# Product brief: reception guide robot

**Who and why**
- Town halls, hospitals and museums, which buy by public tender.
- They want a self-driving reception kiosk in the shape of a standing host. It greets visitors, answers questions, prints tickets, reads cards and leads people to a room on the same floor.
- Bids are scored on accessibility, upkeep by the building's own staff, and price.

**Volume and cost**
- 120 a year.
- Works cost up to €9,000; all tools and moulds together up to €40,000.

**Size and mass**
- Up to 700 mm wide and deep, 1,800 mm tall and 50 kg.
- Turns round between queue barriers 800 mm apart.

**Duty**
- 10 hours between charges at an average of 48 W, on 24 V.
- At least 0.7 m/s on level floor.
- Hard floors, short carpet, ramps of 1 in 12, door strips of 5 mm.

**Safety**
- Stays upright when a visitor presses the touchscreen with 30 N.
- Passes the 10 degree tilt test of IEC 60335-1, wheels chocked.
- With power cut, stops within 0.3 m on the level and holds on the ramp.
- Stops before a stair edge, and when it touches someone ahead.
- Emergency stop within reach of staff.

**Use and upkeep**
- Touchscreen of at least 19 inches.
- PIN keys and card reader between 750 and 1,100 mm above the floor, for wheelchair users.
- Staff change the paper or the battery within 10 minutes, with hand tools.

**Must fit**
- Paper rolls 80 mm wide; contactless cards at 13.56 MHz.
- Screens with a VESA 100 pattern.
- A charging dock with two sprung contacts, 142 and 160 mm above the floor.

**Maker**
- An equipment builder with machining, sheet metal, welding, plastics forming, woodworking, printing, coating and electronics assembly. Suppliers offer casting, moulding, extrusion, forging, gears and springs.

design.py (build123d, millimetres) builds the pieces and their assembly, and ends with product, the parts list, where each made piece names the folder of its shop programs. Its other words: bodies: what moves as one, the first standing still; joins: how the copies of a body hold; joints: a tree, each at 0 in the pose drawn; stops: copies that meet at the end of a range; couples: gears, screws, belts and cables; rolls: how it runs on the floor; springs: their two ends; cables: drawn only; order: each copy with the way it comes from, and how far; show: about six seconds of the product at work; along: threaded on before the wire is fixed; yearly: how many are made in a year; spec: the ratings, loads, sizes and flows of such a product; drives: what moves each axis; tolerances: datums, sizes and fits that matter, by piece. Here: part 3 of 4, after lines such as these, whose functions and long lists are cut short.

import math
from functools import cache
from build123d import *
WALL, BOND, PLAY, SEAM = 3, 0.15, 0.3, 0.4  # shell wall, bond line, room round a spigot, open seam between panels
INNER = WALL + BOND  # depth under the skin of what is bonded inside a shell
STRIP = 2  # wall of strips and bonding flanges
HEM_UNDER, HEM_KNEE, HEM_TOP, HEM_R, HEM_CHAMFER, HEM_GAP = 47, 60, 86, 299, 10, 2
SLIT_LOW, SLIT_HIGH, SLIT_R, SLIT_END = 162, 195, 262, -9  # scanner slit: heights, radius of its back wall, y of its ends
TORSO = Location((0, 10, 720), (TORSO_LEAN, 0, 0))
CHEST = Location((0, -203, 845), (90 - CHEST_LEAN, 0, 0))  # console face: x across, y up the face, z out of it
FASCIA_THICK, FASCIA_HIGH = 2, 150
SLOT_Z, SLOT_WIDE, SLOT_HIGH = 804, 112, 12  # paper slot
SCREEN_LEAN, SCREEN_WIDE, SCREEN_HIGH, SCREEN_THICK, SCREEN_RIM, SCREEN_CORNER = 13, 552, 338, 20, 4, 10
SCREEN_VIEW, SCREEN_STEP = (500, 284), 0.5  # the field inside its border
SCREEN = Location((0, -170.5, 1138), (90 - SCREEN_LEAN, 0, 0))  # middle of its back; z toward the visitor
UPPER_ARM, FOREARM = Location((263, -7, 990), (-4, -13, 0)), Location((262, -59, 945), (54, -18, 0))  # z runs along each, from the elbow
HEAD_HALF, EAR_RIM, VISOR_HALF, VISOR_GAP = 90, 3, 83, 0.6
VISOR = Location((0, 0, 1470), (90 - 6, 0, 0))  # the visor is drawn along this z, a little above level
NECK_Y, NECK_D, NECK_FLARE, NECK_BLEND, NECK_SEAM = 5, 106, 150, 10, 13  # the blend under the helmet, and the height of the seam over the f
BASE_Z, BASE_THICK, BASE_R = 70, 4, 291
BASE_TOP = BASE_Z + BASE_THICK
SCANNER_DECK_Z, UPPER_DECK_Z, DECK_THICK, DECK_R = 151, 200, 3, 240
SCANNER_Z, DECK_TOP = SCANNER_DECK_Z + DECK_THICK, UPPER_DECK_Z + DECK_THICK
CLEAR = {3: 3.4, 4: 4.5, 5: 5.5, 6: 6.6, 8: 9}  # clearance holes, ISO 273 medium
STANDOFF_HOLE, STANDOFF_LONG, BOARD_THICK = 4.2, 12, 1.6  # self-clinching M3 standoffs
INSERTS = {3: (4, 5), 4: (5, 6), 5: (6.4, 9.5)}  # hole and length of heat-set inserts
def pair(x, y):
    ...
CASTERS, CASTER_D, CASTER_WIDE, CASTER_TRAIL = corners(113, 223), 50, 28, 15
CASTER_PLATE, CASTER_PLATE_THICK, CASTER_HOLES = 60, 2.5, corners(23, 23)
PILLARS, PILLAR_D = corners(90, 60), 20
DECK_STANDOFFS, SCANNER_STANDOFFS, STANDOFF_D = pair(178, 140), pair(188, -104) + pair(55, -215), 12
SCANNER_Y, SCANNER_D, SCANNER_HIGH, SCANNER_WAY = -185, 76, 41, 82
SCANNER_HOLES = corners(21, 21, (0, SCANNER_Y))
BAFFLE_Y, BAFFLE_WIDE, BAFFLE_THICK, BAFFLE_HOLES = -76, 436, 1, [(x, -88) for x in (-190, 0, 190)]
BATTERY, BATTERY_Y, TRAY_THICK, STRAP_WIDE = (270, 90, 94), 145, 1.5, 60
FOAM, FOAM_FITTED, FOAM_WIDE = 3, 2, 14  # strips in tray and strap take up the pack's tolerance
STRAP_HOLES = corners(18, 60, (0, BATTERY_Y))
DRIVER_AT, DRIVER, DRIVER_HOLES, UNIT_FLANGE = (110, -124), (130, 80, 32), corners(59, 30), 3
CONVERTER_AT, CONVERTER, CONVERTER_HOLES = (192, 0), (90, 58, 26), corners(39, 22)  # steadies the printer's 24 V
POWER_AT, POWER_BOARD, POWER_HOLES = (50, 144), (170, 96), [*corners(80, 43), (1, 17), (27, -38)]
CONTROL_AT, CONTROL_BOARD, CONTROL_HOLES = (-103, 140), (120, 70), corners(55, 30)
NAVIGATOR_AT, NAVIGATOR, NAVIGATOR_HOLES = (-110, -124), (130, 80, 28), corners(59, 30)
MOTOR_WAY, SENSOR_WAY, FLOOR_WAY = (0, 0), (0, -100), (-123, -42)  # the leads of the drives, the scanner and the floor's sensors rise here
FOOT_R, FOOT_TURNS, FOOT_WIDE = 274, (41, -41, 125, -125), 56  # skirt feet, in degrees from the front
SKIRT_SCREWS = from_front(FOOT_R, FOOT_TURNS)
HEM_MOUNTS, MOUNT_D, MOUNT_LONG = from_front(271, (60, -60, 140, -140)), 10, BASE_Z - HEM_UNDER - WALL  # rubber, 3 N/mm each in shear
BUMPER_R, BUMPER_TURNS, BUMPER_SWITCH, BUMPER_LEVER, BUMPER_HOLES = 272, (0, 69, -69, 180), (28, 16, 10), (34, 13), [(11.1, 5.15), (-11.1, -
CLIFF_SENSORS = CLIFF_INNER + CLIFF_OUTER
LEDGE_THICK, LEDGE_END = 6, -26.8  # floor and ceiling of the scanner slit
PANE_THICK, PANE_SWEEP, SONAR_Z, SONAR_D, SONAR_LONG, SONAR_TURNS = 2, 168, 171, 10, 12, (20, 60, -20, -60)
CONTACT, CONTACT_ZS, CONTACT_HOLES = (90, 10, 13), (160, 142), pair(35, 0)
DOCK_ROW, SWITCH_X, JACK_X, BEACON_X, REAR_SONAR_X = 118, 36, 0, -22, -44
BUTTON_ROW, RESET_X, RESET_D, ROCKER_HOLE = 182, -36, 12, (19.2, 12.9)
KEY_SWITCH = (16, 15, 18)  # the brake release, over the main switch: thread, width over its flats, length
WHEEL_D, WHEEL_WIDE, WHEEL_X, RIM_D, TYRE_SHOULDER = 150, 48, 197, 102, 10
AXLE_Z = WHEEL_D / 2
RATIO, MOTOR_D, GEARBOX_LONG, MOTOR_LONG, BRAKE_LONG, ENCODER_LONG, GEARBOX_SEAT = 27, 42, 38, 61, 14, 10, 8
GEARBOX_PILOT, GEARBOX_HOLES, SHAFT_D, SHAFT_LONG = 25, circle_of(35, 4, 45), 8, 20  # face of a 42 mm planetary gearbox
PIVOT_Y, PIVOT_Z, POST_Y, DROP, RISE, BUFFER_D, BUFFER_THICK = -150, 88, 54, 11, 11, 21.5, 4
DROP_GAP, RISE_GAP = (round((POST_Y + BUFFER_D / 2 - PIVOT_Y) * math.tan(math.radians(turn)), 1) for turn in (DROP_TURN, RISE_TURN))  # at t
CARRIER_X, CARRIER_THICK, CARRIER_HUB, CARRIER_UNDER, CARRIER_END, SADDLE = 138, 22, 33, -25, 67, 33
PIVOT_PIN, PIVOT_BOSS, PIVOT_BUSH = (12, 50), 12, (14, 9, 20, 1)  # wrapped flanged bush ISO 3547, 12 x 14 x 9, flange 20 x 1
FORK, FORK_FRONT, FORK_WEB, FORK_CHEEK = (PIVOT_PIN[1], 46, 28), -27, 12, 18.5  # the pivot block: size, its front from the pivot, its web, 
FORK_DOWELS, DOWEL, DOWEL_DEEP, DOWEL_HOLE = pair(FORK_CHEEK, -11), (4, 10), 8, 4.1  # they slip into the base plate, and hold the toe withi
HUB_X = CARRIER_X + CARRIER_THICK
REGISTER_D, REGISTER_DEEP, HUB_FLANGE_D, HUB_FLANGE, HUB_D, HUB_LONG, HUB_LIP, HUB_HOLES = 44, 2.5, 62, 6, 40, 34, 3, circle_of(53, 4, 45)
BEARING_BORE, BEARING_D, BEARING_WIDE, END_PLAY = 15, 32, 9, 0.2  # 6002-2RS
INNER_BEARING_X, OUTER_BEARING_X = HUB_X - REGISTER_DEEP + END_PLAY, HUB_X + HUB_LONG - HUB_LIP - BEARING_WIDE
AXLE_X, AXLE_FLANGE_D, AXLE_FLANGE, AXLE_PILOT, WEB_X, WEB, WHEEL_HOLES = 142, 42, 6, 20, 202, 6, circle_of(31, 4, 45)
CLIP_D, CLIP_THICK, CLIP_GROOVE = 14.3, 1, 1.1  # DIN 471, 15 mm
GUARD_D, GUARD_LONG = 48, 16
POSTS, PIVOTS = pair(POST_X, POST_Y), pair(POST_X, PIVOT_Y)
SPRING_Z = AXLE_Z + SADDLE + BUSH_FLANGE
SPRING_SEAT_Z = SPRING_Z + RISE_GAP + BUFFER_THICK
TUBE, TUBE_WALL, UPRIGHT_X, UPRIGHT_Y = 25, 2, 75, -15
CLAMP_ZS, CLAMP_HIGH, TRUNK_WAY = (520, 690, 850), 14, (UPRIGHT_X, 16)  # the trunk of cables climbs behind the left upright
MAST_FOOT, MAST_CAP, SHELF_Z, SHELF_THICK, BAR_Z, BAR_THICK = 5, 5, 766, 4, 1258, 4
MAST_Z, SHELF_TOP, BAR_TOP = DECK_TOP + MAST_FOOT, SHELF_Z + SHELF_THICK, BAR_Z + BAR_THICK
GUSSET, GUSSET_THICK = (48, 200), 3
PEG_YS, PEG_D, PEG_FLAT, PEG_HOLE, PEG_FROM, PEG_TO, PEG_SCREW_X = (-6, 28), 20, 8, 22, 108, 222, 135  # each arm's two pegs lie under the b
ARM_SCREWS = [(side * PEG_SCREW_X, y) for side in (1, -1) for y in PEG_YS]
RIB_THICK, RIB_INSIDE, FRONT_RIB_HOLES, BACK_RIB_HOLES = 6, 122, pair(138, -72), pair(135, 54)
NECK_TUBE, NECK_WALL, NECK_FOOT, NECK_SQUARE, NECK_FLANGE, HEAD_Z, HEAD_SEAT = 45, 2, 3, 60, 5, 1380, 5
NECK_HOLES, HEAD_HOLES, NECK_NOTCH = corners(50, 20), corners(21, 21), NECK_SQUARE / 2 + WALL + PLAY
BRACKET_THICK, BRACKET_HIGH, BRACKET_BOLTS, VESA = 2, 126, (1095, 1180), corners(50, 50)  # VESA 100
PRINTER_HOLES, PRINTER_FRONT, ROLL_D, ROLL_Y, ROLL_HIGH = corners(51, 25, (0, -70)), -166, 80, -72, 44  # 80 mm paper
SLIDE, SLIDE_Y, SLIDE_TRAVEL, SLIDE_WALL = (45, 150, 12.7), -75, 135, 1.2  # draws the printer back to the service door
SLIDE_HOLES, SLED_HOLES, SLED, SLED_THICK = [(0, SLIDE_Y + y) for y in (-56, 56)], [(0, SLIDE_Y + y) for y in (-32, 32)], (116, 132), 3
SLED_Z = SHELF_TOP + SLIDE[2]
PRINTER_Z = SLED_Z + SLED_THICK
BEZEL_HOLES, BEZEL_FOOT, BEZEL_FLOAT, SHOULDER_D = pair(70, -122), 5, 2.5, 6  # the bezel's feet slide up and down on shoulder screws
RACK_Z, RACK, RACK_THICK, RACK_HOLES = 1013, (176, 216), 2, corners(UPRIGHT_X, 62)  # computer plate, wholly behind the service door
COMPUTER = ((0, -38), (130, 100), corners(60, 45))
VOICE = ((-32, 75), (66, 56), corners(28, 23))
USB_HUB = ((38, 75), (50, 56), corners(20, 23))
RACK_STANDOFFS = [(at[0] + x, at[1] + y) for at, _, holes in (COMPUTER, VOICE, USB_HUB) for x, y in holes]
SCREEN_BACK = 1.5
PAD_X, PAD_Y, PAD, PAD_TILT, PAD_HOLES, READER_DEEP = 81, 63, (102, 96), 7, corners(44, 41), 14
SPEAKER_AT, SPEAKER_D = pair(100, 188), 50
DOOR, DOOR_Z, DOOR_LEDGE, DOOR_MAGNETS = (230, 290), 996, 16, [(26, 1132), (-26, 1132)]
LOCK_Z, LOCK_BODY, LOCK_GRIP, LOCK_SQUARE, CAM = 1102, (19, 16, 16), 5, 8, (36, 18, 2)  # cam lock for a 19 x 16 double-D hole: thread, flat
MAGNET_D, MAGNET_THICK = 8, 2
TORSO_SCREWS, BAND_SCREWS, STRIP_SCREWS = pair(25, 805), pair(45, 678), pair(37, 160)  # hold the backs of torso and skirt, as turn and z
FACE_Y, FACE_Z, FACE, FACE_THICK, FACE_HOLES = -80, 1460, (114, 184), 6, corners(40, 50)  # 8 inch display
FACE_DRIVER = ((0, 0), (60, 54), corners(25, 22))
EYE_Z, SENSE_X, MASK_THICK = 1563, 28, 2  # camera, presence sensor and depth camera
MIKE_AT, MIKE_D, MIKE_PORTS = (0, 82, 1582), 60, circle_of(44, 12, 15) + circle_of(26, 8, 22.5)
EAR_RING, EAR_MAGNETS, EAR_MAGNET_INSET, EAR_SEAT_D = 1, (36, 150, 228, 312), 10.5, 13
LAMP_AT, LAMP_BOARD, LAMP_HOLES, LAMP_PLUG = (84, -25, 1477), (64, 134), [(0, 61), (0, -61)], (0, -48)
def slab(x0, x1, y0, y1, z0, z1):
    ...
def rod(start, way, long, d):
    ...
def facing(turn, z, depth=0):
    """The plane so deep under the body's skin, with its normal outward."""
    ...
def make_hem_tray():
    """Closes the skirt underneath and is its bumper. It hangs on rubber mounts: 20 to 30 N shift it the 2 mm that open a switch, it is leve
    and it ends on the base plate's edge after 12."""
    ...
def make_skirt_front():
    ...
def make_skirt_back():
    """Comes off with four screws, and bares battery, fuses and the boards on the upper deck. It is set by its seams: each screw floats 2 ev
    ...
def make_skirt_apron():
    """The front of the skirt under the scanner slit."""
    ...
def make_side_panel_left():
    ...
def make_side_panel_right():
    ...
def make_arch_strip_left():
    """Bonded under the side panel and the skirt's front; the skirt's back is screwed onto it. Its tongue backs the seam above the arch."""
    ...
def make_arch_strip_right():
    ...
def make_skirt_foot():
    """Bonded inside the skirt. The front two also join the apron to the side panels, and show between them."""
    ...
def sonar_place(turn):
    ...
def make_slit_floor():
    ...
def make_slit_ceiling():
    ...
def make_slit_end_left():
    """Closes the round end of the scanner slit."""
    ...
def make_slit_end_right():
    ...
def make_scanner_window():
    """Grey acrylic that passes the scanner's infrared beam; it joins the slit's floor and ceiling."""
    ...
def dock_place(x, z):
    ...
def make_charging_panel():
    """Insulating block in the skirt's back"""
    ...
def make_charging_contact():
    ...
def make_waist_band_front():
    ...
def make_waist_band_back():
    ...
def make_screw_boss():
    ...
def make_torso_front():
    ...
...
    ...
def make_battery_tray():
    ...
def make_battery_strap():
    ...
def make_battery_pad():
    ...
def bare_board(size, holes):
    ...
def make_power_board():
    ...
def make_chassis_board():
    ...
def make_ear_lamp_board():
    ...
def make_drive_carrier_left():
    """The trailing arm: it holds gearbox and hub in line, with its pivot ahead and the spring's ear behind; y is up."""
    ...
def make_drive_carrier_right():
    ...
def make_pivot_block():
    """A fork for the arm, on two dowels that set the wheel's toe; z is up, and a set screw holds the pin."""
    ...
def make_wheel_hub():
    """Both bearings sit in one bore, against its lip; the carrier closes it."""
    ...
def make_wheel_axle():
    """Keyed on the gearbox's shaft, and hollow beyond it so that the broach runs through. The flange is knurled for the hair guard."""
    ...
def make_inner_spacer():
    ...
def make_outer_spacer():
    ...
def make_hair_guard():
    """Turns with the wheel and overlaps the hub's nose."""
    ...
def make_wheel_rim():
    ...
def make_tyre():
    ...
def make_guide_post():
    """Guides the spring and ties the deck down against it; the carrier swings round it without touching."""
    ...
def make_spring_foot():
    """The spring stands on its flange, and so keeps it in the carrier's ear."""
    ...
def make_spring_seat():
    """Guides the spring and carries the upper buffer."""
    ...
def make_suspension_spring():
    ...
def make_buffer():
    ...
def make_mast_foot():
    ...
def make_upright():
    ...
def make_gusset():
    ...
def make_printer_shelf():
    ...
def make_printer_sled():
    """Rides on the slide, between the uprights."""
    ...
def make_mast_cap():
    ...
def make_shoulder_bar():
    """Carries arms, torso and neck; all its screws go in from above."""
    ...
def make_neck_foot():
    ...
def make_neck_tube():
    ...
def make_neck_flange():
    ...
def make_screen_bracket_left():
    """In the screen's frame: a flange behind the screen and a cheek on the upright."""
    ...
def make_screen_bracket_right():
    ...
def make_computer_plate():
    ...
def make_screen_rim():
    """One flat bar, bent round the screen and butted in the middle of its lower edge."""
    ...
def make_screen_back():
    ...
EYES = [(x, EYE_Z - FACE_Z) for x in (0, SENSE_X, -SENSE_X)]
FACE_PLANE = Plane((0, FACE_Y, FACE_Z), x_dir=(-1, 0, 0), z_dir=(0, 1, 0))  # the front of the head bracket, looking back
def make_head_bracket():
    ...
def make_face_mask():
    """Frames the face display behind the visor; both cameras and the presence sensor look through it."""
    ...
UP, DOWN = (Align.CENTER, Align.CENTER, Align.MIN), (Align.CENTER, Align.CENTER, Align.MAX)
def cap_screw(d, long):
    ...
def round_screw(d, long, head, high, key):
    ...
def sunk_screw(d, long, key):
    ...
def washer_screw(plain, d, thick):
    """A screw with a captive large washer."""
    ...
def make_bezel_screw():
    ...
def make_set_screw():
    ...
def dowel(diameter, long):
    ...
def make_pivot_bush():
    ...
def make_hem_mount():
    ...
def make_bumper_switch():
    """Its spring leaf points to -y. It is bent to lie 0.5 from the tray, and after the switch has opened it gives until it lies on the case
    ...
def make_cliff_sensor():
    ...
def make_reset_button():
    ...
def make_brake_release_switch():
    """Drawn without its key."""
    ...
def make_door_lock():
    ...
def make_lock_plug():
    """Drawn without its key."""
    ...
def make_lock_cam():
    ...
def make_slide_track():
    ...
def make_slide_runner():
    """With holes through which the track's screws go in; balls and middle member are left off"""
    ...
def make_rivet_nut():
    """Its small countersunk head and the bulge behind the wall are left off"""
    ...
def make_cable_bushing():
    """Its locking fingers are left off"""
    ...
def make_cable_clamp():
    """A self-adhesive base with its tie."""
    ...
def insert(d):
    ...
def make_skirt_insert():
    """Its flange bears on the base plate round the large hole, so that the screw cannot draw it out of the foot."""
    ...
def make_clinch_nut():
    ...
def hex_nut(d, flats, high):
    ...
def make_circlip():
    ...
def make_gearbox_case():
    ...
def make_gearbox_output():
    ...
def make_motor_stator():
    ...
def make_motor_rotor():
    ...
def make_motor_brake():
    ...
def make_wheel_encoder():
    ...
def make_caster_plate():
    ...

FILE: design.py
def make_caster_fork():
    """Hangs from the base plate's underside; the wheel trails toward +y."""
    axle, inside = CASTER_D / 2 - BASE_Z, CASTER_WIDE / 2 + 1
    with BuildPart() as fork:
        with BuildSketch(Plane.YZ):
            with BuildLine():
                Polyline((CASTER_TRAIL - 7, axle - 4), (-16, -18), (-16, -8.1), (17, -8.1), (CASTER_TRAIL + 8, axle))
                ThreePointArc((CASTER_TRAIL + 8, axle), (CASTER_TRAIL + 2, axle - 8), (CASTER_TRAIL - 7, axle - 4))
            make_face()
        extrude(amount=inside + 2, both=True)
        add([slab(-inside, inside, -30, 40, -60, -14), rod((0, 0, 0), (0, 0, -1), 20, 8.1)], mode=Mode.SUBTRACT)
        add([rod((-inside, CASTER_TRAIL, axle), (1, 0, 0), 2 * inside, 6), *[rod((side * (inside + 2), CASTER_TRAIL, axle), (side, 0, 0), 2, 11) for side in (1, -1)]])
    return fork.part


def make_caster_wheel():
    with BuildPart() as wheel:
        Cylinder(CASTER_D / 2, CASTER_WIDE)
        fillet(wheel.edges().filter_by(GeomType.CIRCLE), 7)
        Cylinder(7, CASTER_WIDE + 1.6)
        Hole(6.1 / 2)
    return wheel.part


def make_battery():
    with BuildPart() as pack:
        Box(*BATTERY, align=UP)
        fillet(pack.edges(), 3)
    return pack.part


def flanged_box(size, holes):
    """A unit in a finned case with a screw flange at each end."""
    with BuildPart() as unit:
        with BuildSketch():
            RectangleRounded(*size[:2], 3)
            pierce((CLEAR[4], holes))
        extrude(amount=UNIT_FLANGE)
        Box(size[0] - 24, size[1], size[2], align=UP)
        with Locations((0, 0, size[2])), GridLocations(10, 0, (size[0] - 40) // 10, 1):
            Box(5, size[1], 6, align=DOWN, mode=Mode.SUBTRACT)
    return unit.part


def module(size, holes):
    """A bought circuit board with its shielded parts."""
    with BuildPart() as board:
        add(bare_board(size, holes))
        Box(size[0] - 22, size[1] - 8, 10, align=UP)
    return board.part


def make_laser_scanner():
    with BuildPart() as scanner:
        turned((0, 0), (SCANNER_D, 0), (SCANNER_D, 22), (SCANNER_D - 6, 24), (SCANNER_D - 8, SCANNER_HIGH - 2), (SCANNER_D - 14, SCANNER_HIGH), (0, SCANNER_HIGH))
        with Locations(*shifted(SCANNER_HOLES, (0, -SCANNER_Y))):
            Hole(3 / 2, 7)
    return scanner.part


def plug(diameter, long):
    with BuildPart() as body:
        Cylinder(diameter / 2, long, align=DOWN)
    return body.part


def make_magnet():
    with BuildPart() as magnet:
        Cylinder(MAGNET_D / 2, MAGNET_THICK, align=UP)
    return magnet.part


def rocker_switch():
    with BuildPart() as switch:
        Box(21, 15, 2, align=UP)
        Box(19, 12.7, 11, align=DOWN)
        Box(7.8, 4.8, 17.1, align=DOWN)
        with BuildSketch(Plane.XZ):
            Polygon((-8.3, 2), (8.3, 2), (8.3, 5.1), (-8.3, 3.1), align=None)
        extrude(amount=5, both=True)
    return switch.part


def make_charging_socket():
    with BuildPart() as jack:
        turned((0, -13), (6.5, -13), (6.5, -8), (8, -8), (8, 0), (10, 0), (10, 2), (5.7, 2), (5.7, -7), (0, -7))
    return jack.part


def make_stop_button():
    with BuildPart() as button:
        turned((0, -15), (22, -15), (22, 0), (29, 0), (29, 9), (20, 9), (20, 15), (40, 16), (40, 22), (30, 26), (0, 27))
    return button.part


def make_stop_contacts():
    with BuildPart() as block:
        Box(30, 42, 40, align=DOWN)
        Hole(22 / 2, 14)
    return block.part


def make_printer():
    with BuildPart() as printer:
        with BuildSketch():
            with Locations((0, -70)):
                RectangleRounded(SLED[0], 64, 4)
            pierce((CLEAR[4], PRINTER_HOLES))
        extrude(amount=2)
        add([slab(-55, 55, PRINTER_FRONT, ROLL_Y - 44, 0, 66), slab(-46, 46, ROLL_Y - 44, ROLL_Y + 44, 0, ROLL_HIGH)])
        add([rod((-41, ROLL_Y, ROLL_HIGH), (1, 0, 0), 82, ROLL_D), slab(-43, 43, PRINTER_FRONT, PRINTER_FRONT + 8, SLOT_Z - PRINTER_Z, SLOT_Z - PRINTER_Z + 3)], mode=Mode.SUBTRACT)
    return printer.part


def make_pin_pad():
    with BuildPart() as pad:
        with BuildSketch():
            RectangleRounded(*PAD, 2)
        extrude(amount=5)
        Box(76, 70, 14, align=DOWN)
        with BuildSketch(Plane.XY.offset(5)):
            with GridLocations(23, 22, 4, 4):
                RectangleRounded(18, 16, 2)
        extrude(amount=1.5)
        with Locations(*PAD_HOLES):
            Hole(3 / 2, 4)
    return pad.part


def make_card_reader():
    with BuildPart() as reader:
        with BuildSketch():
            RectangleRounded(*PAD, 2)
        extrude(amount=READER_DEEP)
        Box(76, 70, 6, align=DOWN)
        with Locations(*PAD_HOLES):
            Hole(3 / 2, 5)
    return reader.part


def make_speaker():
    with BuildPart() as speaker:
        turned((0, -20), (26, -20), (26, -11), (SPEAKER_D - 4, -4), (SPEAKER_D, -4), (SPEAKER_D, 0), (SPEAKER_D - 6, 0), (14, -6), (0, -4))
    return speaker.part


def make_touchscreen():
    """Panel and bonded cover glass; the active area is 476 x 268."""
    with BuildPart() as display:
        Box(500, 296, 15, align=UP)
        with BuildSketch(Plane.XY.offset(15)):
            RectangleRounded(SCREEN_WIDE - 2 * SCREEN_RIM - 1, SCREEN_HIGH - 2 * SCREEN_RIM - 1, SCREEN_CORNER - SCREEN_RIM)
        extrude(amount=3)
        with Locations((0, 0, 18)):
            Box(*SCREEN_VIEW, SCREEN_STEP, align=DOWN, mode=Mode.SUBTRACT)
        with Locations(*VESA):
            Hole(4 / 2, 10)
    return display.part


def make_face_display():
    with BuildPart() as display:
        Box(*FACE, FACE_THICK, align=UP)
        with Locations(*FACE_HOLES):
            Hole(3 / 2, 5)
    return display.part


def eye(lens):
    """A small sensor board with its lens."""
    with BuildPart() as sensor:
        Box(22, 15, 3, align=UP)
        Cylinder(lens / 2, FACE_THICK + MASK_THICK, align=UP)
    return sensor.part


# ---- Where the pieces go

FLIP = Rot(180, 0, 0)


def on(frame, places, z=0, turn=Location()):
    return [frame * Pos(x, y, z) * turn for x, y in places]


def level(places, z, turn=Location()):
    return on(Location(), places, z, turn)


def upright_frame(origin, normal):
    """A frame with its y up."""
    return Location(Plane(origin, x_dir=Vector(0, 0, 1).cross(Vector(normal)), z_dir=normal))


def other_side(frame):
    (x, y, z), (pitch, roll, yaw) = frame.position, frame.orientation
    return Location((-x, y, z), (pitch, -roll, -yaw))


def along_axles(x, places=((0, 0),)):
    """Places in the left drive unit and then in the right one, which is the same unit turned round."""
    return [place for side in (1, -1) for place in on(upright_frame((0, 0, AXLE_Z), (side, 0, 0)), places, x)]


SWIVELS = [Pos(x, y, BASE_Z) * Rot(0, 0, 0 if y < 0 else 180) for x, y in CASTERS]
CASTER_AXLES = [swivel * Pos(0, CASTER_TRAIL, CASTER_D / 2 - BASE_Z) * Rot(0, 90, 0) for swivel in SWIVELS]
GUSSETS = [upright_frame((x - way * GUSSET_THICK / 2, y + way * TUBE / 2, MAST_Z), (way, 0, 0)) for x, y in pair(UPRIGHT_X, UPRIGHT_Y) for way in (-1, 1)]
RACK_FRAME = upright_frame((0, UPRIGHT_Y + TUBE / 2, RACK_Z), (0, 1, 0))
FACE_FRONT, FACE_BACK = upright_frame((0, FACE_Y, FACE_Z), (0, -1, 0)), Location(FACE_PLANE)
LAMPS = [upright_frame((side * (LAMP_AT[0] - BOARD_THICK), *LAMP_AT[1:]), (side, 0, 0)) for side in (1, -1)]
PIVOT_BLOCKS = level(PIVOTS, BASE_TOP)
PIVOT_BUSHES = [upright_frame((x + way * CARRIER_THICK / 2, y, PIVOT_Z), (way, 0, 0)) for x, y in PIVOTS for way in (1, -1)]
CARRIERS = along_axles(CARRIER_X)
CHEEKS = [upright_frame((side * (UPRIGHT_X + TUBE / 2), UPRIGHT_Y, z), (side, 0, 0)) for side in (1, -1) for z in BRACKET_BOLTS]
POWER_FRAME, CONTROL_FRAME = Pos(*POWER_AT, UPPER_DECK_Z + STANDOFF_LONG), Pos(*CONTROL_AT, UPPER_DECK_Z + STANDOFF_LONG) * Rot(0, 0, 180)
CONVERTER_FRAME = Pos(*CONVERTER_AT, DECK_TOP) * Rot(0, 0, 90)

BOARD_POSTS = level(DECK_BOARDS, UPPER_DECK_Z) + on(RACK_FRAME, RACK_STANDOFFS) + on(FACE_BACK, FACE_DRIVER[2])
CLINCH_NUTS = level(FRONT_RIB_HOLES + BACK_RIB_HOLES, BAR_Z, FLIP) + level(DECK_NUTS, UPPER_DECK_Z, FLIP) + level(BAFFLE_HOLES, SCANNER_DECK_Z, FLIP) + \
    level(PRINTER_HOLES, SLED_Z, FLIP)
BUSHINGS = [*level([MOTOR_WAY, SENSOR_WAY], DECK_TOP), Pos(*TRUNK_WAY, SHELF_TOP), Pos(0, NECK_Y, BAR_Z - MAST_CAP) * FLIP, Pos(0, NECK_Y, HEAD_Z + HEAD_SEAT + BRACKET_THICK),
            Pos(*FLOOR_WAY, DECK_TOP)]
CLAMPS = [upright_frame((UPRIGHT_X, UPRIGHT_Y + TUBE / 2, z), (0, 1, 0)) for z in CLAMP_ZS]
BATTERY_PADS = [Pos(0, BATTERY_Y, BASE_TOP + TRAY_THICK) * place for side in (1, -1) for place in (
    upright_frame((side * (BATTERY[0] / 2 + FOAM_FITTED), 0, 11), (-side, 0, 0)), upright_frame((0, side * (BATTERY[1] / 2 + FOAM_FITTED), BATTERY[2] / 2), (0, -side, 0)),
    Pos(0, side * BATTERY[1] / 4, BATTERY[2] + FOAM_FITTED) * FLIP)]
BACK_SCREWS = TORSO_SCREWS + BAND_SCREWS + STRIP_SCREWS
BOSSES = [facing(*screw, INNER + (STRIP if screw in STRIP_SCREWS else WALL) + BOND).location for screw in BACK_SCREWS]
EAR_RINGS = [Plane.YZ.offset(x).location for x in (HEAD_HALF, -HEAD_HALF - EAR_RING)]
EAR_POCKETS = [upright_frame((side * (HEAD_HALF + EAR_RING), *at), (side, 0, 0)) for side in (1, -1) for at in EAR_SEATS]

if __name__ == "__main__":
    m3, m4, m5 = round_screw(3, 6, 5.6, 2.4, 2), cap_screw(4, 8), cap_screw(5, 12)
    hub, axle, rim, tyre = make_wheel_hub(), make_wheel_axle(), make_wheel_rim(), make_tyre()
    inner_spacer, outer_spacer, guard, clip = make_inner_spacer(), make_outer_spacer(), make_hair_guard(), make_circlip()
    inner_ring, outer_ring = sleeve(20.4, BEARING_BORE, BEARING_WIDE, 0), sleeve(BEARING_D, 20.5, BEARING_WIDE)
    case, output, stator, rotor, encoder = make_gearbox_case(), make_gearbox_output(), make_motor_stator(), make_motor_rotor(), make_wheel_encoder()
    post, spring_foot, seat, spring, buffer = make_guide_post(), make_spring_foot(), make_spring_seat(), make_suspension_spring(), make_buffer()
    brake, pivot_block, pivot_bush, set_screw = make_motor_brake(), make_pivot_block(), make_pivot_bush(), make_set_screw()
    hem_mount, bumper_switch, cliff_sensor, bezel_screw = make_hem_mount(), make_bumper_switch(), make_cliff_sensor(), make_bezel_screw()
    caster_plate, fork, caster_wheel = make_caster_plate(), make_caster_fork(), make_caster_wheel()
    pillar, deck_standoff, scanner_standoff = make_pillar(), make_deck_standoff(), make_scanner_standoff()
    upright, gusset, foot, contact, lamp_board = make_upright(), make_gusset(), make_skirt_foot(), make_charging_contact(), make_ear_lamp_board()
    standoff, clinch_nut, rivet_nut, back_screw = sleeve(STANDOFF_HOLE, 3, STANDOFF_LONG, 0), make_clinch_nut(), make_rivet_nut(), washer_screw(round_screw(4, 16, 7.6, 2.2, 2.5), 4, 1)
    sonar, magnet, speaker, boss = plug(SONAR_D, SONAR_LONG), make_magnet(), make_speaker(), make_screw_boss()
    bushing, clamp, ear_ring, battery_pad = make_cable_bushing(), make_cable_clamp(), make_ear_ring(), make_battery_pad()
    peg, skirt_insert = make_arm_peg(), make_skirt_insert()
    assembly = Compound(children=[
        Pos(0, 0, BASE_Z) * make_base_plate(),  # Base plate-1
        *[place * caster_plate for place in SWIVELS],  # Caster plate
        *[place * fork for place in SWIVELS],  # Caster fork
        *[place * caster_wheel for place in CASTER_AXLES],  # Caster wheel
        *[place * m4 for swivel in SWIVELS for place in on(swivel, CASTER_HOLES, -CASTER_PLATE_THICK, FLIP)],  # Caster screw
        *[place * post for place in level(POSTS, BASE_TOP)],  # Guide post
        *[place * cap_screw(6, 16) for place in level(POSTS, BASE_Z, FLIP) + level(POSTS, DECK_TOP)],  # Post screw
        *[place * buffer for place in level(POSTS, BASE_TOP) + level(POSTS, SPRING_Z + RISE_GAP)],  # Buffer
        *[place * spring_foot for place in level(POSTS, AXLE_Z + SADDLE)],  # Spring foot
        *[place * spring for place in level(POSTS, SPRING_Z)],  # Suspension spring
        *[place * seat for place in level(POSTS, SPRING_SEAT_Z)],  # Spring seat
        CARRIERS[0] * make_drive_carrier_left(),  # Drive carrier left-1
        CARRIERS[1] * make_drive_carrier_right(),  # Drive carrier right-1
        *[place * pivot_bush for place in PIVOT_BUSHES],  # Pivot bush
        *[place * pivot_block for place in PIVOT_BLOCKS],  # Pivot block
        *[upright_frame((x - PIVOT_PIN[1] / 2, y, PIVOT_Z), (1, 0, 0)) * dowel(*PIVOT_PIN) for x, y in PIVOTS],  # Pivot pin
        *[place * Pos(FORK_CHEEK, 0, FORK[2]) * set_screw for place in PIVOT_BLOCKS],  # Pivot set screw
        *[place * dowel(*DOWEL) for place in level(PIVOT_DOWELS, BASE_Z)],  # Pivot dowel
        *[place * m5 for place in level(PIVOT_SCREWS, BASE_Z, FLIP)],  # Pivot screw
        *[place * case for place in along_axles(CARRIER_X)],  # Gearbox case
        *[place * output for place in along_axles(CARRIER_X)],  # Gearbox output
        *[place * stator for place in along_axles(CARRIER_X)],  # Motor stator
        *[place * rotor for place in along_axles(CARRIER_X)],  # Motor rotor
        *[place * brake for place in along_axles(CARRIER_X)],  # Motor brake
        *[place * encoder for place in along_axles(CARRIER_X)],  # Wheel encoder
        *[place * cap_screw(4, 16) for place in along_axles(CARRIER_X + GEARBOX_SEAT, GEARBOX_HOLES)],  # Gearbox screw
        *[place * hub for place in along_axles(HUB_X)],  # Wheel hub
        *[place * cap_screw(4, 16) for place in along_axles(HUB_X + HUB_FLANGE, HUB_HOLES)],  # Hub screw
        *[place * outer_ring for place in along_axles(OUTER_BEARING_X) + along_axles(INNER_BEARING_X)],  # Bearing outer ring
        *[place * inner_ring for place in along_axles(OUTER_BEARING_X) + along_axles(INNER_BEARING_X)],  # Bearing inner ring
        *[place * outer_spacer for place in along_axles(INNER_BEARING_X + BEARING_WIDE)],  # Outer spacer
        *[place * inner_spacer for place in along_axles(INNER_BEARING_X + BEARING_WIDE)],  # Inner spacer
        *[place * axle for place in along_axles(AXLE_X)],  # Wheel axle
        *[place * clip for place in along_axles(INNER_BEARING_X - CLIP_THICK)],  # Circlip
        *[place * guard for place in along_axles(WEB_X - GUARD_LONG)],  # Hair guard
        *[place * rim for place in along_axles(WHEEL_X - WHEEL_WIDE / 2)],  # Wheel rim
        *[place * tyre for place in along_axles(WHEEL_X)],  # Tyre
        *[place * cap_screw(4, 12) for place in along_axles(WEB_X + WEB, WHEEL_HOLES)],  # Wheel screw
        Pos(0, BATTERY_Y, BASE_TOP) * make_battery_tray(),  # Battery tray-1
        Pos(0, BATTERY_Y, BASE_TOP + TRAY_THICK) * make_battery(),  # Battery-1
        Pos(0, BATTERY_Y, BASE_TOP + TRAY_THICK) * make_battery_strap(),  # Battery strap-1
        *[place * battery_pad for place in BATTERY_PADS],  # Battery pad
        *[place * m4 for place in level(STRAP_HOLES, BASE_TOP + 2 * TRAY_THICK)],  # Strap screw
        *[place * pillar for place in level(PILLARS, BASE_TOP)],  # Pillar
        *[place * cap_screw(8, 20) for place in level(PILLARS, BASE_Z, FLIP)],  # Pillar screw
        *[place * deck_standoff for place in level(DECK_STANDOFFS, BASE_TOP)],  # Deck standoff
        *[place * m5 for place in level(DECK_STANDOFFS, BASE_Z, FLIP) + level(DECK_STANDOFFS, DECK_TOP)],  # Deck screw
        *[place * scanner_standoff for place in level(SCANNER_STANDOFFS, BASE_TOP)],  # Scanner standoff
        *[place * m5 for place in level(SCANNER_STANDOFFS, BASE_Z, FLIP) + level(SCANNER_STANDOFFS, SCANNER_Z)],  # Scanner deck screw
        Pos(0, 0, SCANNER_DECK_Z) * make_scanner_deck(),  # Scanner deck-1
        Pos(0, SCANNER_Y, SCANNER_Z) * make_laser_scanner(),  # Laser scanner-1
        *[place * cap_screw(3, 8) for place in level(SCANNER_HOLES, SCANNER_DECK_Z, FLIP)],  # Scanner screw
        Pos(0, 0, SCANNER_Z) * make_slit_baffle(),  # Slit baffle-1
        *[place * m4 for place in level(BAFFLE_HOLES, SCANNER_Z + BAFFLE_THICK)],  # Baffle screw
        Pos(0, 0, UPPER_DECK_Z) * make_upper_deck(),  # Upper deck-1
        *[place * bushing for place in BUSHINGS],  # Cable bushing
        *[place * clinch_nut for place in CLINCH_NUTS],  # Clinch nut
        Pos(*DRIVER_AT, DECK_TOP) * flanged_box(DRIVER, DRIVER_HOLES),  # Motor driver-1
        *[place * m4 for place in level(shifted(DRIVER_HOLES, DRIVER_AT), DECK_TOP + UNIT_FLANGE)],  # Driver screw
        POWER_FRAME * make_power_board(),  # Power board-1
        *[place * standoff for place in BOARD_POSTS],  # Board standoff
        *[place * Pos(0, 0, STANDOFF_LONG + BOARD_THICK) * m3 for place in BOARD_POSTS],  # Board screw
        CONTROL_FRAME * make_chassis_board(),  # Chassis board-1
        Pos(*NAVIGATOR_AT, DECK_TOP) * flanged_box(NAVIGATOR, NAVIGATOR_HOLES),  # Navigation computer-1
        *[place * m4 for place in level(shifted(NAVIGATOR_HOLES, NAVIGATOR_AT), DECK_TOP + UNIT_FLANGE)],  # Navigator screw
        CONVERTER_FRAME * flanged_box(CONVERTER, CONVERTER_HOLES),  # Printer converter-1
        *[place * m4 for place in level(CONVERTER_SCREWS, DECK_TOP + UNIT_FLANGE)],  # Converter screw
        Pos(0, 0, DECK_TOP) * make_mast_foot(),  # Mast foot-1
        *[place * cap_screw(8, 25) for place in level(PILLARS, MAST_Z)],  # Mast screw
        *[place * upright for place in level(pair(UPRIGHT_X, UPRIGHT_Y), MAST_Z)],  # Upright
        *[place * gusset for place in GUSSETS],  # Gusset
        *[place * rivet_nut for place in CHEEKS + on(RACK_FRAME, RACK_HOLES)],  # Rivet nut
        *[place * clamp for place in CLAMPS],  # Cable clamp
        Pos(0, 0, SHELF_Z) * make_printer_shelf(),  # Printer shelf-1
        Pos(0, 0, BAR_Z - MAST_CAP) * make_mast_cap(),  # Mast cap-1
        Pos(0, 0, BAR_Z) * make_shoulder_bar(),  # Shoulder bar-1
        Pos(0, 0, BAR_TOP) * make_neck_foot(),  # Neck foot-1
        Pos(0, NECK_Y, BAR_TOP + NECK_FOOT) * make_neck_tube(),  # Neck tube-1
        Pos(0, NECK_Y, HEAD_Z - NECK_FLANGE) * make_neck_flange(),  # Neck flange-1
        *[place * m5 for place in level(NECK_HOLES, BAR_TOP + NECK_FOOT)],  # Neck screw
        Pos() * make_hem_tray(),  # Hem tray-1
        *[place * hem_mount for place in level(HEM_MOUNTS, HEM_UNDER + WALL)],  # Hem mount
        *[place * round_screw(4, 8, 7.6, 2.2, 2.5) for place in level(HEM_MOUNTS, HEM_UNDER, FLIP)],  # Hem screw
        *[bumper_place(turn) * bumper_switch for turn in BUMPER_TURNS],  # Bumper switch
        *[place * cap_screw(3, 16) for place in level(BUMPER_SCREWS, BASE_TOP + BUMPER_SWITCH[2])],  # Bumper screw
        *[place * cliff_sensor for place in level(CLIFF_SENSORS, BASE_TOP)],  # Cliff sensor
        *[place * washer_screw(cap_screw(5, 16), 5, 1.2) for place in level(SKIRT_SCREWS, BASE_Z, FLIP)],  # Skirt screw
        *[place * skirt_insert for place in level(SKIRT_SCREWS, BASE_TOP, FLIP)],  # Skirt insert
        Pos() * make_skirt_front(),  # Skirt front-1
        Pos() * make_skirt_back(),  # Skirt back-1
        Pos() * make_skirt_apron(),  # Skirt apron-1
        Pos() * make_side_panel_left(),  # Side panel left-1
        Pos() * make_side_panel_right(),  # Side panel right-1
        Pos() * make_arch_strip_left(),  # Arch strip left-1
        Pos() * make_arch_strip_right(),  # Arch strip right-1
        *[Rot(0, 0, turn) * foot for turn in FOOT_TURNS],  # Skirt foot
        Pos(0, 0, SLIT_LOW - LEDGE_THICK) * make_slit_floor(),  # Slit floor-1
        Pos(0, 0, SLIT_HIGH) * make_slit_ceiling(),  # Slit ceiling-1
        Pos() * make_slit_end_left(),  # Slit end left-1
        Pos() * make_slit_end_right(),  # Slit end right-1
        Pos() * make_scanner_window(),  # Scanner window-1
        *[place * sonar for place in [*map(sonar_place, SONAR_TURNS), dock_place(REAR_SONAR_X, DOCK_ROW)]],  # Ultrasonic sensor
        Pos() * make_charging_panel(),  # Charging panel-1
        *[dock_place(0, z) * contact for z in CONTACT_ZS],  # Charging contact
        *[place * round_screw(3, 8, 5.6, 2.4, 2) for z in CONTACT_ZS for place in on(dock_place(0, z), CONTACT_HOLES, -WALL, FLIP)],  # Contact screw
        dock_place(SWITCH_X, DOCK_ROW) * rocker_switch(),  # Main switch-1
        dock_place(SWITCH_X, BUTTON_ROW) * make_brake_release_switch(),  # Brake release switch-1
        dock_place(SWITCH_X, BUTTON_ROW) * Pos(0, 0, -WALL) * FLIP * hex_nut(KEY_SWITCH[0], 19, 3),  # Key switch nut-1
        dock_place(RESET_X, BUTTON_ROW) * make_reset_button(),  # Reset button-1
        dock_place(JACK_X, DOCK_ROW) * make_charging_socket(),  # Charging socket-1
        dock_place(JACK_X, DOCK_ROW) * Pos(0, 0, -WALL) * FLIP * hex_nut(8, 13, 4),  # Socket nut-1
        dock_place(BEACON_X, DOCK_ROW) * plug(8, SONAR_LONG),  # Dock receiver-1
        Pos() * make_waist_band_front(),  # Waist band front-1
        Pos() * make_waist_band_back(),  # Waist band back-1
        *[place * boss for place in BOSSES],  # Screw boss
        Pos(0, 0, SHELF_TOP) * make_slide_track(),  # Slide track-1
        Pos(0, 0, SHELF_TOP) * make_slide_runner(),  # Slide runner-1
        *[place * round_screw(4, 6, 7.6, 2.2, 2.5) for place in level(SLIDE_HOLES, SHELF_TOP + SLIDE_WALL)],  # Slide screw
        Pos(0, 0, SLED_Z) * make_printer_sled(),  # Printer sled-1
        *[place * sunk_screw(4, 8, 2.5) for place in level(SLED_HOLES, PRINTER_Z)],  # Sled screw
        Pos(0, 0, PRINTER_Z) * make_printer(),  # Printer-1
        Pos(-ROLL_D / 2, ROLL_Y, PRINTER_Z + ROLL_HIGH) * Rot(0, 90, 0) * sleeve(ROLL_D, 13, ROLL_D, 0),  # Paper roll-1
        *[place * m4 for place in level(PRINTER_HOLES, PRINTER_Z + 2)],  # Printer screw
        TORSO * make_torso_front(),  # Torso front-1
        TORSO * make_seam_strip_left(),  # Seam strip left-1
        TORSO * make_seam_strip_right(),  # Seam strip right-1
        Pos(0, 0, BAR_TOP) * make_front_rib(),  # Front rib-1
        Pos() * make_paper_bezel(),  # Paper bezel-1
        *[place * bezel_screw for place in level(BEZEL_HOLES, SHELF_TOP)],  # Bezel screw
        CHEST * make_console_housing(),  # Console housing-1
        CHEST * Pos(0, 0, BOND - FASCIA_THICK) * make_console_fascia(),  # Console fascia-1
        CHEST * make_pad_carrier(),  # Pad carrier-1
        CHEST * PIN_PAD * make_pin_pad(),  # PIN pad-1
        CHEST * READER * make_card_reader(),  # Card reader-1
        *[place * m3 for pocket in (PIN_PAD, READER) for place in on(CHEST * pocket, PAD_HOLES, -WALL, FLIP)],  # Pad screw
        *[place * speaker for place in on(CHEST, SPEAKER_AT, -FASCIA_THICK - WALL)],  # Speaker
        SCREEN * make_screen_bracket_left(),  # Screen bracket left-1
        SCREEN * make_screen_bracket_right(),  # Screen bracket right-1
        *[place * Pos(0, 0, BRACKET_THICK) * m5 for place in CHEEKS],  # Bracket screw
        SCREEN * make_screen_back(),  # Screen back-1
        SCREEN * make_screen_rim(),  # Screen rim-1
        SCREEN * Pos(0, 0, SCREEN_BACK) * make_touchscreen(),  # Touchscreen-1
        *[place * cap_screw(4, 12) for place in on(SCREEN, VESA, -BRACKET_THICK, FLIP)],  # Screen screw
        RACK_FRAME * make_computer_plate(),  # Computer plate-1
        *[place * m5 for place in on(RACK_FRAME, RACK_HOLES, RACK_THICK)],  # Plate screw
        RACK_FRAME * Pos(*COMPUTER[0], STANDOFF_LONG) * module(*COMPUTER[1:]),  # Main computer-1
        RACK_FRAME * Pos(*VOICE[0], STANDOFF_LONG) * module(*VOICE[1:]),  # Voice module-1
        RACK_FRAME * Pos(*USB_HUB[0], STANDOFF_LONG) * module(*USB_HUB[1:]),  # USB hub-1
        TORSO * make_torso_back(),  # Torso back-1
        Pos(0, 0, BAR_TOP) * make_back_rib(),  # Back rib-1
        *[place * cap_screw(4, 12) for place in level(FRONT_RIB_HOLES + BACK_RIB_HOLES, BAR_TOP + RIB_THICK)],  # Rib screw
        *[facing(turn, z).location * back_screw for turn, z in TORSO_SCREWS],  # Torso screw
        *[facing(turn, z, -0.02).location * back_screw for turn, z in BAND_SCREWS + STRIP_SCREWS],  # Back screw
        *[place * insert(4) for place in BOSSES],  # Boss insert
        Pos() * make_door_frame(),  # Door frame-1
        Pos() * make_service_door(),  # Service door-1
        *[facing(turn, z, WALL + MAGNET_THICK).location * magnet for turn, z in DOOR_MAGNETS],  # Frame magnet
        *[facing(turn, z, WALL).location * magnet for turn, z in DOOR_MAGNETS],  # Door magnet
        LOCK * make_door_lock(),  # Door lock-1
        LOCK * make_lock_plug(),  # Lock plug-1
        LOCK * Pos(0, 0, -LOCK_GRIP) * FLIP * hex_nut(LOCK_BODY[0], 22, 3),  # Lock nut-1
        LOCK * Pos(0, 0, -LOCK_BODY[2] - 0.2) * make_lock_cam(),  # Lock cam-1
        LOCK * Pos(0, 0, -LOCK_BODY[2] - 0.2 - CAM[2]) * FLIP * washer_screw(round_screw(4, 6, 7.6, 2.2, 2.5), 4, 1),  # Cam screw-1
        Pos() * make_stop_button_well(),  # Stop button well-1
        STOP.location * make_stop_button(),  # Stop button-1
        STOP.location * Pos(0, 0, -WALL) * make_stop_contacts(),  # Stop contact block-1
        UPPER_ARM * make_upper_arm_left(),  # Upper arm left-1
        Pos() * make_elbow_left(),  # Elbow left-1
        FOREARM * make_forearm_left(),  # Forearm left-1
        other_side(UPPER_ARM) * make_upper_arm_right(),  # Upper arm right-1
        Pos() * make_elbow_right(),  # Elbow right-1
        other_side(FOREARM) * make_forearm_right(),  # Forearm right-1
        *[peg_place(side, y) * peg for side in (1, -1) for y in PEG_YS],  # Arm peg
        *[place * cap_screw(6, 16) for place in level(ARM_SCREWS, BAR_TOP)],  # Arm screw
        TORSO * make_shoulder_cover(),  # Shoulder cover-1
        Pos() * make_neck_collar(),  # Neck collar-1
        Pos() * make_helmet_left(),  # Helmet left-1
        Pos() * make_helmet_right(),  # Helmet right-1
        Pos() * make_helmet_strap(),  # Helmet strap-1
        Pos() * make_visor_ledge_left(),  # Visor ledge left-1
        Pos() * make_visor_ledge_right(),  # Visor ledge right-1
        Pos(*MIKE_AT) * plug(MIKE_D, 6),  # Microphone array-1
        Pos() * make_head_bracket(),  # Head bracket-1
        *[place * m5 for place in level(shifted(HEAD_HOLES, (0, NECK_Y)), HEAD_Z + HEAD_SEAT + BRACKET_THICK)],  # Head screw
        FACE_FRONT * make_face_display(),  # Face display-1
        *[place * m3 for place in on(FACE_BACK, FACE_HOLES, BRACKET_THICK)],  # Face screw
        FACE_BACK * Pos(*FACE_DRIVER[0], STANDOFF_LONG) * module(*FACE_DRIVER[1:]),  # Face display driver-1
        FACE_FRONT * Pos(*EYES[0]) * eye(8),  # Camera-1
        FACE_FRONT * Pos(*EYES[1]) * eye(8),  # Presence sensor-1
        FACE_FRONT * Pos(*EYES[2]) * eye(8),  # Depth camera-1
        FACE_FRONT * Pos(0, 0, FACE_THICK) * make_face_mask(),  # Face mask-1
        VISOR * make_visor(),  # Visor-1
        *[place * ear_ring for place in EAR_RINGS],  # Ear ring
        *[place * magnet for place in EAR_POCKETS],  # Ear magnet
        Pos() * make_ear_panel_left(),  # Ear panel left-1
        Pos() * make_ear_panel_right(),  # Ear panel right-1

        Pos() * make_ear_lens_left(),  # Ear lens left-1
        Pos() * make_ear_lens_right(),  # Ear lens right-1
        *[place * lamp_board for place in LAMPS],  # Ear lamp board
        *[place * insert(3) for lamp in LAMPS for place in on(lamp, LAMP_HOLES, BOARD_THICK, FLIP)],  # Lamp insert
        *[place * m3 for lamp in LAMPS for place in on(lamp, LAMP_HOLES, 0, FLIP)],  # Lamp screw
    ])


# ---- The product

def copies(name, *numbers):
    return [f"{name}-{number}" for number in numbers]


def run(name, first, last):
    return copies(name, *range(first, last + 1))


def made(material, finish, *names):
    return {name: {"folder": name.lower().replace(" ", "_"), "material": material, "finish": finish} for name in names}


def standard(size, *names):
    return {name: {"bought": size} for name in names}


def unit(name, grams, finish="black plastic", material="ABS", **more):
    return {"bought": name, "grams": grams, "finish": finish, "material": material, **more}


def tapped(d, places, first, last):
    return [{"male": False, "d": d, "pitch": PITCHES[d], "from": [x, y, first], "to": [x, y, last]} for x, y in places]


def threaded(d, first, last):
    return [{**thread, "male": True} for thread in tapped(d, [(0, 0)], first, last)]


def joined(how, piece, others):
    return [[other, piece, how] for other in others]


def put(names, way=(0, 0, 1), travel=40):
    return {"put": [names] if isinstance(names, str) else names, "from": [round(v, 4) for v in way], "travel": travel}


def led(names, *path):
    return {"put": [names] if isinstance(names, str) else names, "path": [[round(v, 2) for v in move] for move in path]}


def group(name, first, *steps):
    return {"group": name, "steps": [{"put": [first]}, *steps]}


def outward(place):
    return Plane(place).z_dir


PITCHES = {3: 0.5, 4: 0.7, 5: 0.8, 6: 1, 16: 1, 19: 1, 22: 1}
WHITE, RED, BLACK = "white paint", "#e8434b paint", "black paint"
ABOVE, BELOW, FRONT, BACK = (0, 0, 1), (0, 0, -1), (0, -1, 0), (0, 1, 0)
SIDES = (("left", 1, 1), ("right", 2, -1))  # name, number of the copy, sign of x
GEAR_MOTOR = f"brushless motor with planetary gearbox {RATIO}:1, 24 V 60 W 3000 rpm, keyed shaft, spring-applied brake 0.1 N m 12 V 2.5 W, Hall sensors and 500-line encoder"
DRAWER_SLIDE = "ball bearing drawer slide 45 x 150, with end stops and hold-in detent"
CAM_LOCK = "keyed cam lock 19 x 16, quarter turn, key comes out only when locked"
SHELL_SCREW = "button head screw ISO 7380 M4 x 16 with captive large washer, nylon patch"
CASTER = "swivel castor 50 mm, plate 60 x 60, ball race, 40 kg"

PIECES = {
    **made("ABS", WHITE, "Skirt front", "Skirt back", "Skirt apron", "Side panel left", "Side panel right", "Torso front", "Torso back", "Console housing", "Helmet left", "Helmet right"),
    **made("ABS", RED, "Hem tray", "Arch strip left", "Arch strip right", "Waist band front", "Waist band back"),
    **made("ABS", BLACK, "Shoulder cover"),
    **made("ABS", "white plastic", "Front rib", "Back rib", "Slit floor", "Slit ceiling"),
    **made("PA12", WHITE, "Slit end left", "Slit end right", "Service door", "Upper arm left", "Upper arm right", "Forearm left", "Forearm right", "Neck collar"),
    **made("PA12", "white plastic", "Door frame", "Screw boss", "Helmet strap", "Visor ledge left", "Visor ledge right", "Seam strip left", "Seam strip right"),
    **made("PA12", RED, "Skirt foot", "Elbow left", "Elbow right"),
    **made("PA12", BLACK, "Pad carrier", "Paper bezel", "Charging panel"),
    **made("PA12", "yellow paint", "Stop button well"),
    **made("PA12", "#14566e paint", "Ear panel left", "Ear panel right"),
    **made("steel DC01", "#14566e paint", "Ear ring"),
    **made("resin", "#8fe6ff plastic", "Ear lens left", "Ear lens right"),
    **made("acrylic", "clear", "Visor"),
    **made("acrylic", "#9a9da3 plastic", "Scanner window"),
    **made("acrylic", "black plastic", "Console fascia", "Face mask"),
    **made("mild steel S235", BLACK, "Base plate", "Mast foot", "Upright", "Gusset", "Printer shelf", "Mast cap", "Neck foot", "Neck tube", "Neck flange"),
    **made("steel DC01", BLACK, "Slit baffle", "Battery tray", "Battery strap", "Screen bracket left", "Screen bracket right"),
    **made("aluminium 5052-H32", "aluminium", "Scanner deck", "Upper deck", "Shoulder bar", "Computer plate", "Head bracket", "Printer sled"),
    **made("aluminium 5052-H32", "#d8dadc paint", "Screen rim", "Screen back"),
    **made("aluminium 6061-T6", "aluminium", "Pillar", "Deck standoff", "Scanner standoff", "Drive carrier left", "Drive carrier right", "Pivot block", "Wheel hub", "Wheel rim",
           "Inner spacer", "Outer spacer", "Arm peg"),
    **made("stainless steel 303", "stainless steel", "Guide post", "Wheel axle"),
    **made("acetal (POM)", "white plastic", "Spring foot", "Spring seat", "Hair guard"),
    **made("spring steel", "blackened steel", "Suspension spring"),
    **made("rubber", "black rubber", "Tyre", "Buffer"),
    **made("foam", "black rubber", "Battery pad"),
    **made("brass C260", "nickel", "Charging contact"),
    **made("FR4", "green plastic", "Power board", "Chassis board"),
    **made("FR4", "white plastic", "Ear lamp board"),
    **standard("ISO4762 M3x8 with nylon patch", "Scanner screw"),
    **standard("ISO4762 M3x16 with nylon patch", "Bumper screw"),
    **standard("ISO4762 M4x8 with nylon patch", "Caster screw", "Strap screw", "Driver screw", "Baffle screw", "Navigator screw", "Converter screw", "Printer screw"),
    **standard("ISO4762 M4x12 with nylon patch", "Wheel screw", "Screen screw", "Rib screw"),
    **standard("ISO4762 M4x16 with nylon patch", "Gearbox screw", "Hub screw"),
    **standard("ISO4762 M5x12 with nylon patch", "Deck screw", "Scanner deck screw", "Neck screw", "Head screw", "Bracket screw", "Plate screw", "Pivot screw"),
    **standard("ISO4762 M6x16 with nylon patch", "Post screw", "Arm screw"),
    **standard("ISO4762 M8x20 with nylon patch", "Pillar screw"),
    **standard("ISO4762 M8x25 with nylon patch", "Mast screw"),
    **standard("ISO7045 M3x6 with nylon patch", "Board screw", "Pad screw", "Face screw", "Lamp screw"),
    **standard("ISO7045 M3x8 with nylon patch", "Contact screw"),
    **standard("ISO7380 M4x6 with nylon patch", "Slide screw"),
    **standard("ISO7380 M4x8 with nylon patch", "Hem screw"),
    **standard("ISO10642 M4x8 with nylon patch", "Sled screw"),
    **standard("ISO4026 M5x8 with nylon patch", "Pivot set screw"),
    **standard("ISO2338 12x50 h8", "Pivot pin"),
    **standard("ISO2338 4x10", "Pivot dowel"),
    **standard("ISO4035 M8x1", "Socket nut"),
    **standard("CLINCH M4", "Clinch nut"),
    **standard("STANDOFF M3x12", "Board standoff"),
    **standard("INSERT M3x5", "Lamp insert"),
    **standard("INSERT M4x6", "Boss insert"),
    **standard("BEARING 6002", "Bearing outer ring", "Bearing inner ring"),
    **standard("MAGNET 8x2", "Frame magnet", "Door magnet", "Ear magnet"),
    **standard("SWITCH rocker", "Main switch"),
    **standard("JACK 5.5x2.1", "Charging socket"),
    "Skirt insert": unit("flanged heat-set insert M5 x 9.5 for a 6.4 hole, flange 10 x 1", 1.4, "brass", "brass", threads=tapped(5, [(0, 0)], 0, -INSERTS[5][1])),
    "Skirt screw": unit("socket cap screw M5 x 16 with captive large washer, ISO 10644, nylon patch", 5, "blackened steel", "steel", threads=threaded(5, 0, -14.8)),
    **{name: unit(SHELL_SCREW, 2.6, "zinc steel", "steel", threads=threaded(4, 0, -15)) for name in ("Torso screw", "Back screw")},
    "Door lock": unit(CAM_LOCK, 20, "chrome", "zinc", threads=threaded(LOCK_BODY[0], 0, -LOCK_BODY[2])),
    "Lock plug": unit(CAM_LOCK, 14, "chrome", "zinc", threads=tapped(4, [(0, 0)], -LOCK_BODY[2] - 0.2 - CAM[2], 7.8 - LOCK_BODY[2] - CAM[2])),
    "Lock nut": unit("panel nut M19 x 1 of the cam lock", 3, "zinc steel", "steel", threads=tapped(LOCK_BODY[0], [(0, 0)], 0, 3)),
    "Lock cam": unit("straight cam 36 x 2 of the cam lock, 8 mm square hole", 11, "zinc steel", "steel"),
    "Cam screw": unit("button head screw ISO 7380 M4 x 6 with captive large washer, nylon patch", 1.8, "zinc steel", "steel", threads=threaded(4, 0, -5)),
    "Brake release switch": unit("key switch 16 mm, 1 changeover, 30 V 1 A, key comes out only at run", 18, "chrome", "zinc", threads=threaded(KEY_SWITCH[0], 0, -KEY_SWITCH[2])),
    "Key switch nut": unit("panel nut M16 x 1 of the key switch", 3, "zinc steel", "steel", threads=tapped(KEY_SWITCH[0], [(0, 0)], 0, 3)),
    "Bezel screw": unit("shoulder screw ISO 7379 6 x 10, M5, with nylon patch", 6, "blackened steel", "steel", threads=threaded(5, 0, -9.5)),
    "Pivot bush": unit("flanged plain bearing ISO 3547, PTFE-lined, 12 x 14 x 9", 4, "bronze", "bronze"),
    "Hem mount": unit("rubber mount 10 x 20, 45 Shore A, M4 stud and M4 socket", 5, "black rubber", "rubber",
                      threads=threaded(4, MOUNT_LONG, MOUNT_LONG + 10) + tapped(4, [(0, 0)], 0, 6)),
    "Slide track": unit(DRAWER_SLIDE, 130, "zinc steel", "steel"),
    "Slide runner": unit(DRAWER_SLIDE, 50, "zinc steel", "steel", threads=tapped(4, SLED_HOLES, SLIDE[2], SLIDE[2] - 7)),
    "Rivet nut": unit("blind rivet nut M5, small countersunk head", 1.5, "zinc steel", "steel", threads=tapped(5, [(0, 0)], -4, -10)),
    "Cable bushing": unit("snap bushing for a 28 mm hole, panels to 6 mm", 3, material="PA6"),
    "Cable clamp": unit("self-adhesive cable tie mount 19 x 19 with tie", 2, "white plastic", "PA6"),
    "Circlip": unit("circlip DIN 471 15 x 1", 0.7, "blackened steel", "spring steel", flexible=True),
    "Gearbox case": unit(GEAR_MOTOR, 240, "steel", "steel", threads=tapped(4, GEARBOX_HOLES, 0, -10)),
    "Gearbox output": unit(GEAR_MOTOR, 90, "steel", "steel"),
    "Motor stator": unit(GEAR_MOTOR, 330, BLACK, "steel"),
    "Motor rotor": unit(GEAR_MOTOR, 130, "steel", "steel"),
    "Motor brake": unit(GEAR_MOTOR, 70, "steel", "steel"),
    "Wheel encoder": unit(GEAR_MOTOR, 25),
    "Caster plate": unit(CASTER, 90, "blackened steel", "steel"),
    "Caster fork": unit(CASTER, 70, "blackened steel", "steel"),
    "Caster wheel": unit(CASTER, 55, "black rubber", "TPU"),
    "Battery": unit("lithium-ion battery pack 24 V 28 Ah with protection board, thermistor and CAN gauge", 4200, "#2a5caa plastic"),
    "Motor driver": unit("dual brushless motor driver 24 V, 2 x 10 A, CAN", 320, "aluminium", "aluminium"),
    "Printer converter": unit("buck-boost converter 18 to 36 V in, 24 V 3 A out", 170, "aluminium", "aluminium"),
    "Navigation computer": unit("fanless navigation computer 12 V 8 W", 300, "aluminium", "aluminium"),
    "Laser scanner": unit("laser scanner 25 m, 5 V 2 W", 190, threads=tapped(3, shifted(SCANNER_HOLES, (0, -SCANNER_Y)), 0, 7)),
    "Ultrasonic sensor": unit("ultrasonic range sensor 1.5 m, 3.3 V 0.03 W", 3, "#9a9da3 plastic"),
    "Dock receiver": unit("infrared dock receiver 3.3 V 0.01 W", 2),
    "Cliff sensor": unit("infrared cliff sensor, 20 to 150 mm, enable input, output high over floor, 3.3 V 0.03 W", 4),
    "Bumper switch": unit("V3 microswitch with long spring leaf, 11 mm overtravel, gold contact, used NC, 30 V 0.1 A", 7),
    "Reset button": unit("push button switch 12 mm, 1 NO, 30 V 1 A", 4, "blue plastic"),
    "Printer": unit("thermal kiosk printer with cutter, 80 mm, 24 V, 1 W idle", 650),
    "Paper roll": unit("thermal paper roll 80 x 80", 300, "white plastic", "paper", prop=True),
    "PIN pad": unit("encrypting PIN pad, 16 keys, USB 5 V 0.3 W", 380, "#5c6064 paint", "stainless steel", threads=tapped(3, PAD_HOLES, 0, 4)),
    "Card reader": unit("contactless card reader 13.56 MHz, USB 5 V 0.5 W", 120, threads=tapped(3, PAD_HOLES, 0, 5)),
    "Speaker": unit("loudspeaker 50 mm, 4 ohm 3 W", 45),
    "Touchscreen": unit("21.5 inch capacitive touch display 1920 x 1080, 12 V 16 W, VESA 100", 2900, "#050506 plastic", "glass", threads=tapped(4, VESA, 0, 10)),
    "Main computer": unit("tablet-class computer module, 2 GB, 8 GB, WLAN, 12 V 5 W", 130, "green plastic", "FR4"),
    "Voice module": unit("voice module with stereo amplifier, 12 V 1.5 W", 35, "green plastic", "FR4"),
    "USB hub": unit("USB hub module, 4 ports, 5 V 0.3 W", 20, "green plastic", "FR4"),
    "Stop button": unit("emergency stop button 22 mm, latching mushroom head", 35, "red plastic", threads=threaded(22, 0, -15)),
    "Stop contact block": unit("stop switch contact block with ring nut, 2 NC, 24 V 3 A", 30, threads=tapped(22, [(0, 0)], 0, -14)),
    "Microphone array": unit("microphone array, 4 capsules, 5 V 0.2 W", 15, "green plastic", "FR4"),
    "Face display": unit("8 inch LCD display 800 x 1280, 5 V 2 W", 160, "#d9a68c plastic", "glass", threads=tapped(3, FACE_HOLES, 0, 5)),
    "Face display driver": unit("HDMI display driver module 12 V 1 W", 25, "green plastic", "FR4"),
    "Camera": unit("camera module 2 megapixels, USB 5 V 0.7 W", 4),
    "Presence sensor": unit("24 GHz radar presence sensor 5 V 0.4 W", 3),  # radar passes the acrylic visor
    "Depth camera": unit("depth camera module, 100 degrees high and 75 wide, 0.2 to 4 m, USB 5 V 1.2 W", 8),
}

BODIES = {"chassis": [], "printer": ["Slide runner-1", "Printer sled-1", "Printer-1", "Paper roll-1", *run("Sled screw", 1, 2), *run("Printer screw", 1, 4), *run("Clinch nut", 20, 23)],
          "lock cam": ["Lock plug-1", "Lock cam-1", "Cam screw-1"]}
# To load paper or clear a jam, the printer is drawn back by its roll until it stands right under the service door
JOINTS = [{"name": "printer slide", "type": "slide", "on": "chassis", "moves": "printer", "at": [0, SLIDE_Y, SHELF_TOP + SLIDE[2] / 2], "axis": [0, 1, 0], "range": [0, SLIDE_TRAVEL],
           "holds_by": ["Slide track-1", "Slide runner-1"]},
          {"name": "door lock", "type": "hinge", "on": "chassis", "moves": "lock cam", "at": [round(v, 3) for v in LOCK.position], "axis": [round(v, 5) for v in outward(LOCK)], "range": [0, 90],
           "holds_by": ["Door lock-1", "Lock plug-1"]}]
STOPS, COUPLES, SPRINGS, DRIVES, JOINS = [], [], [], [], []
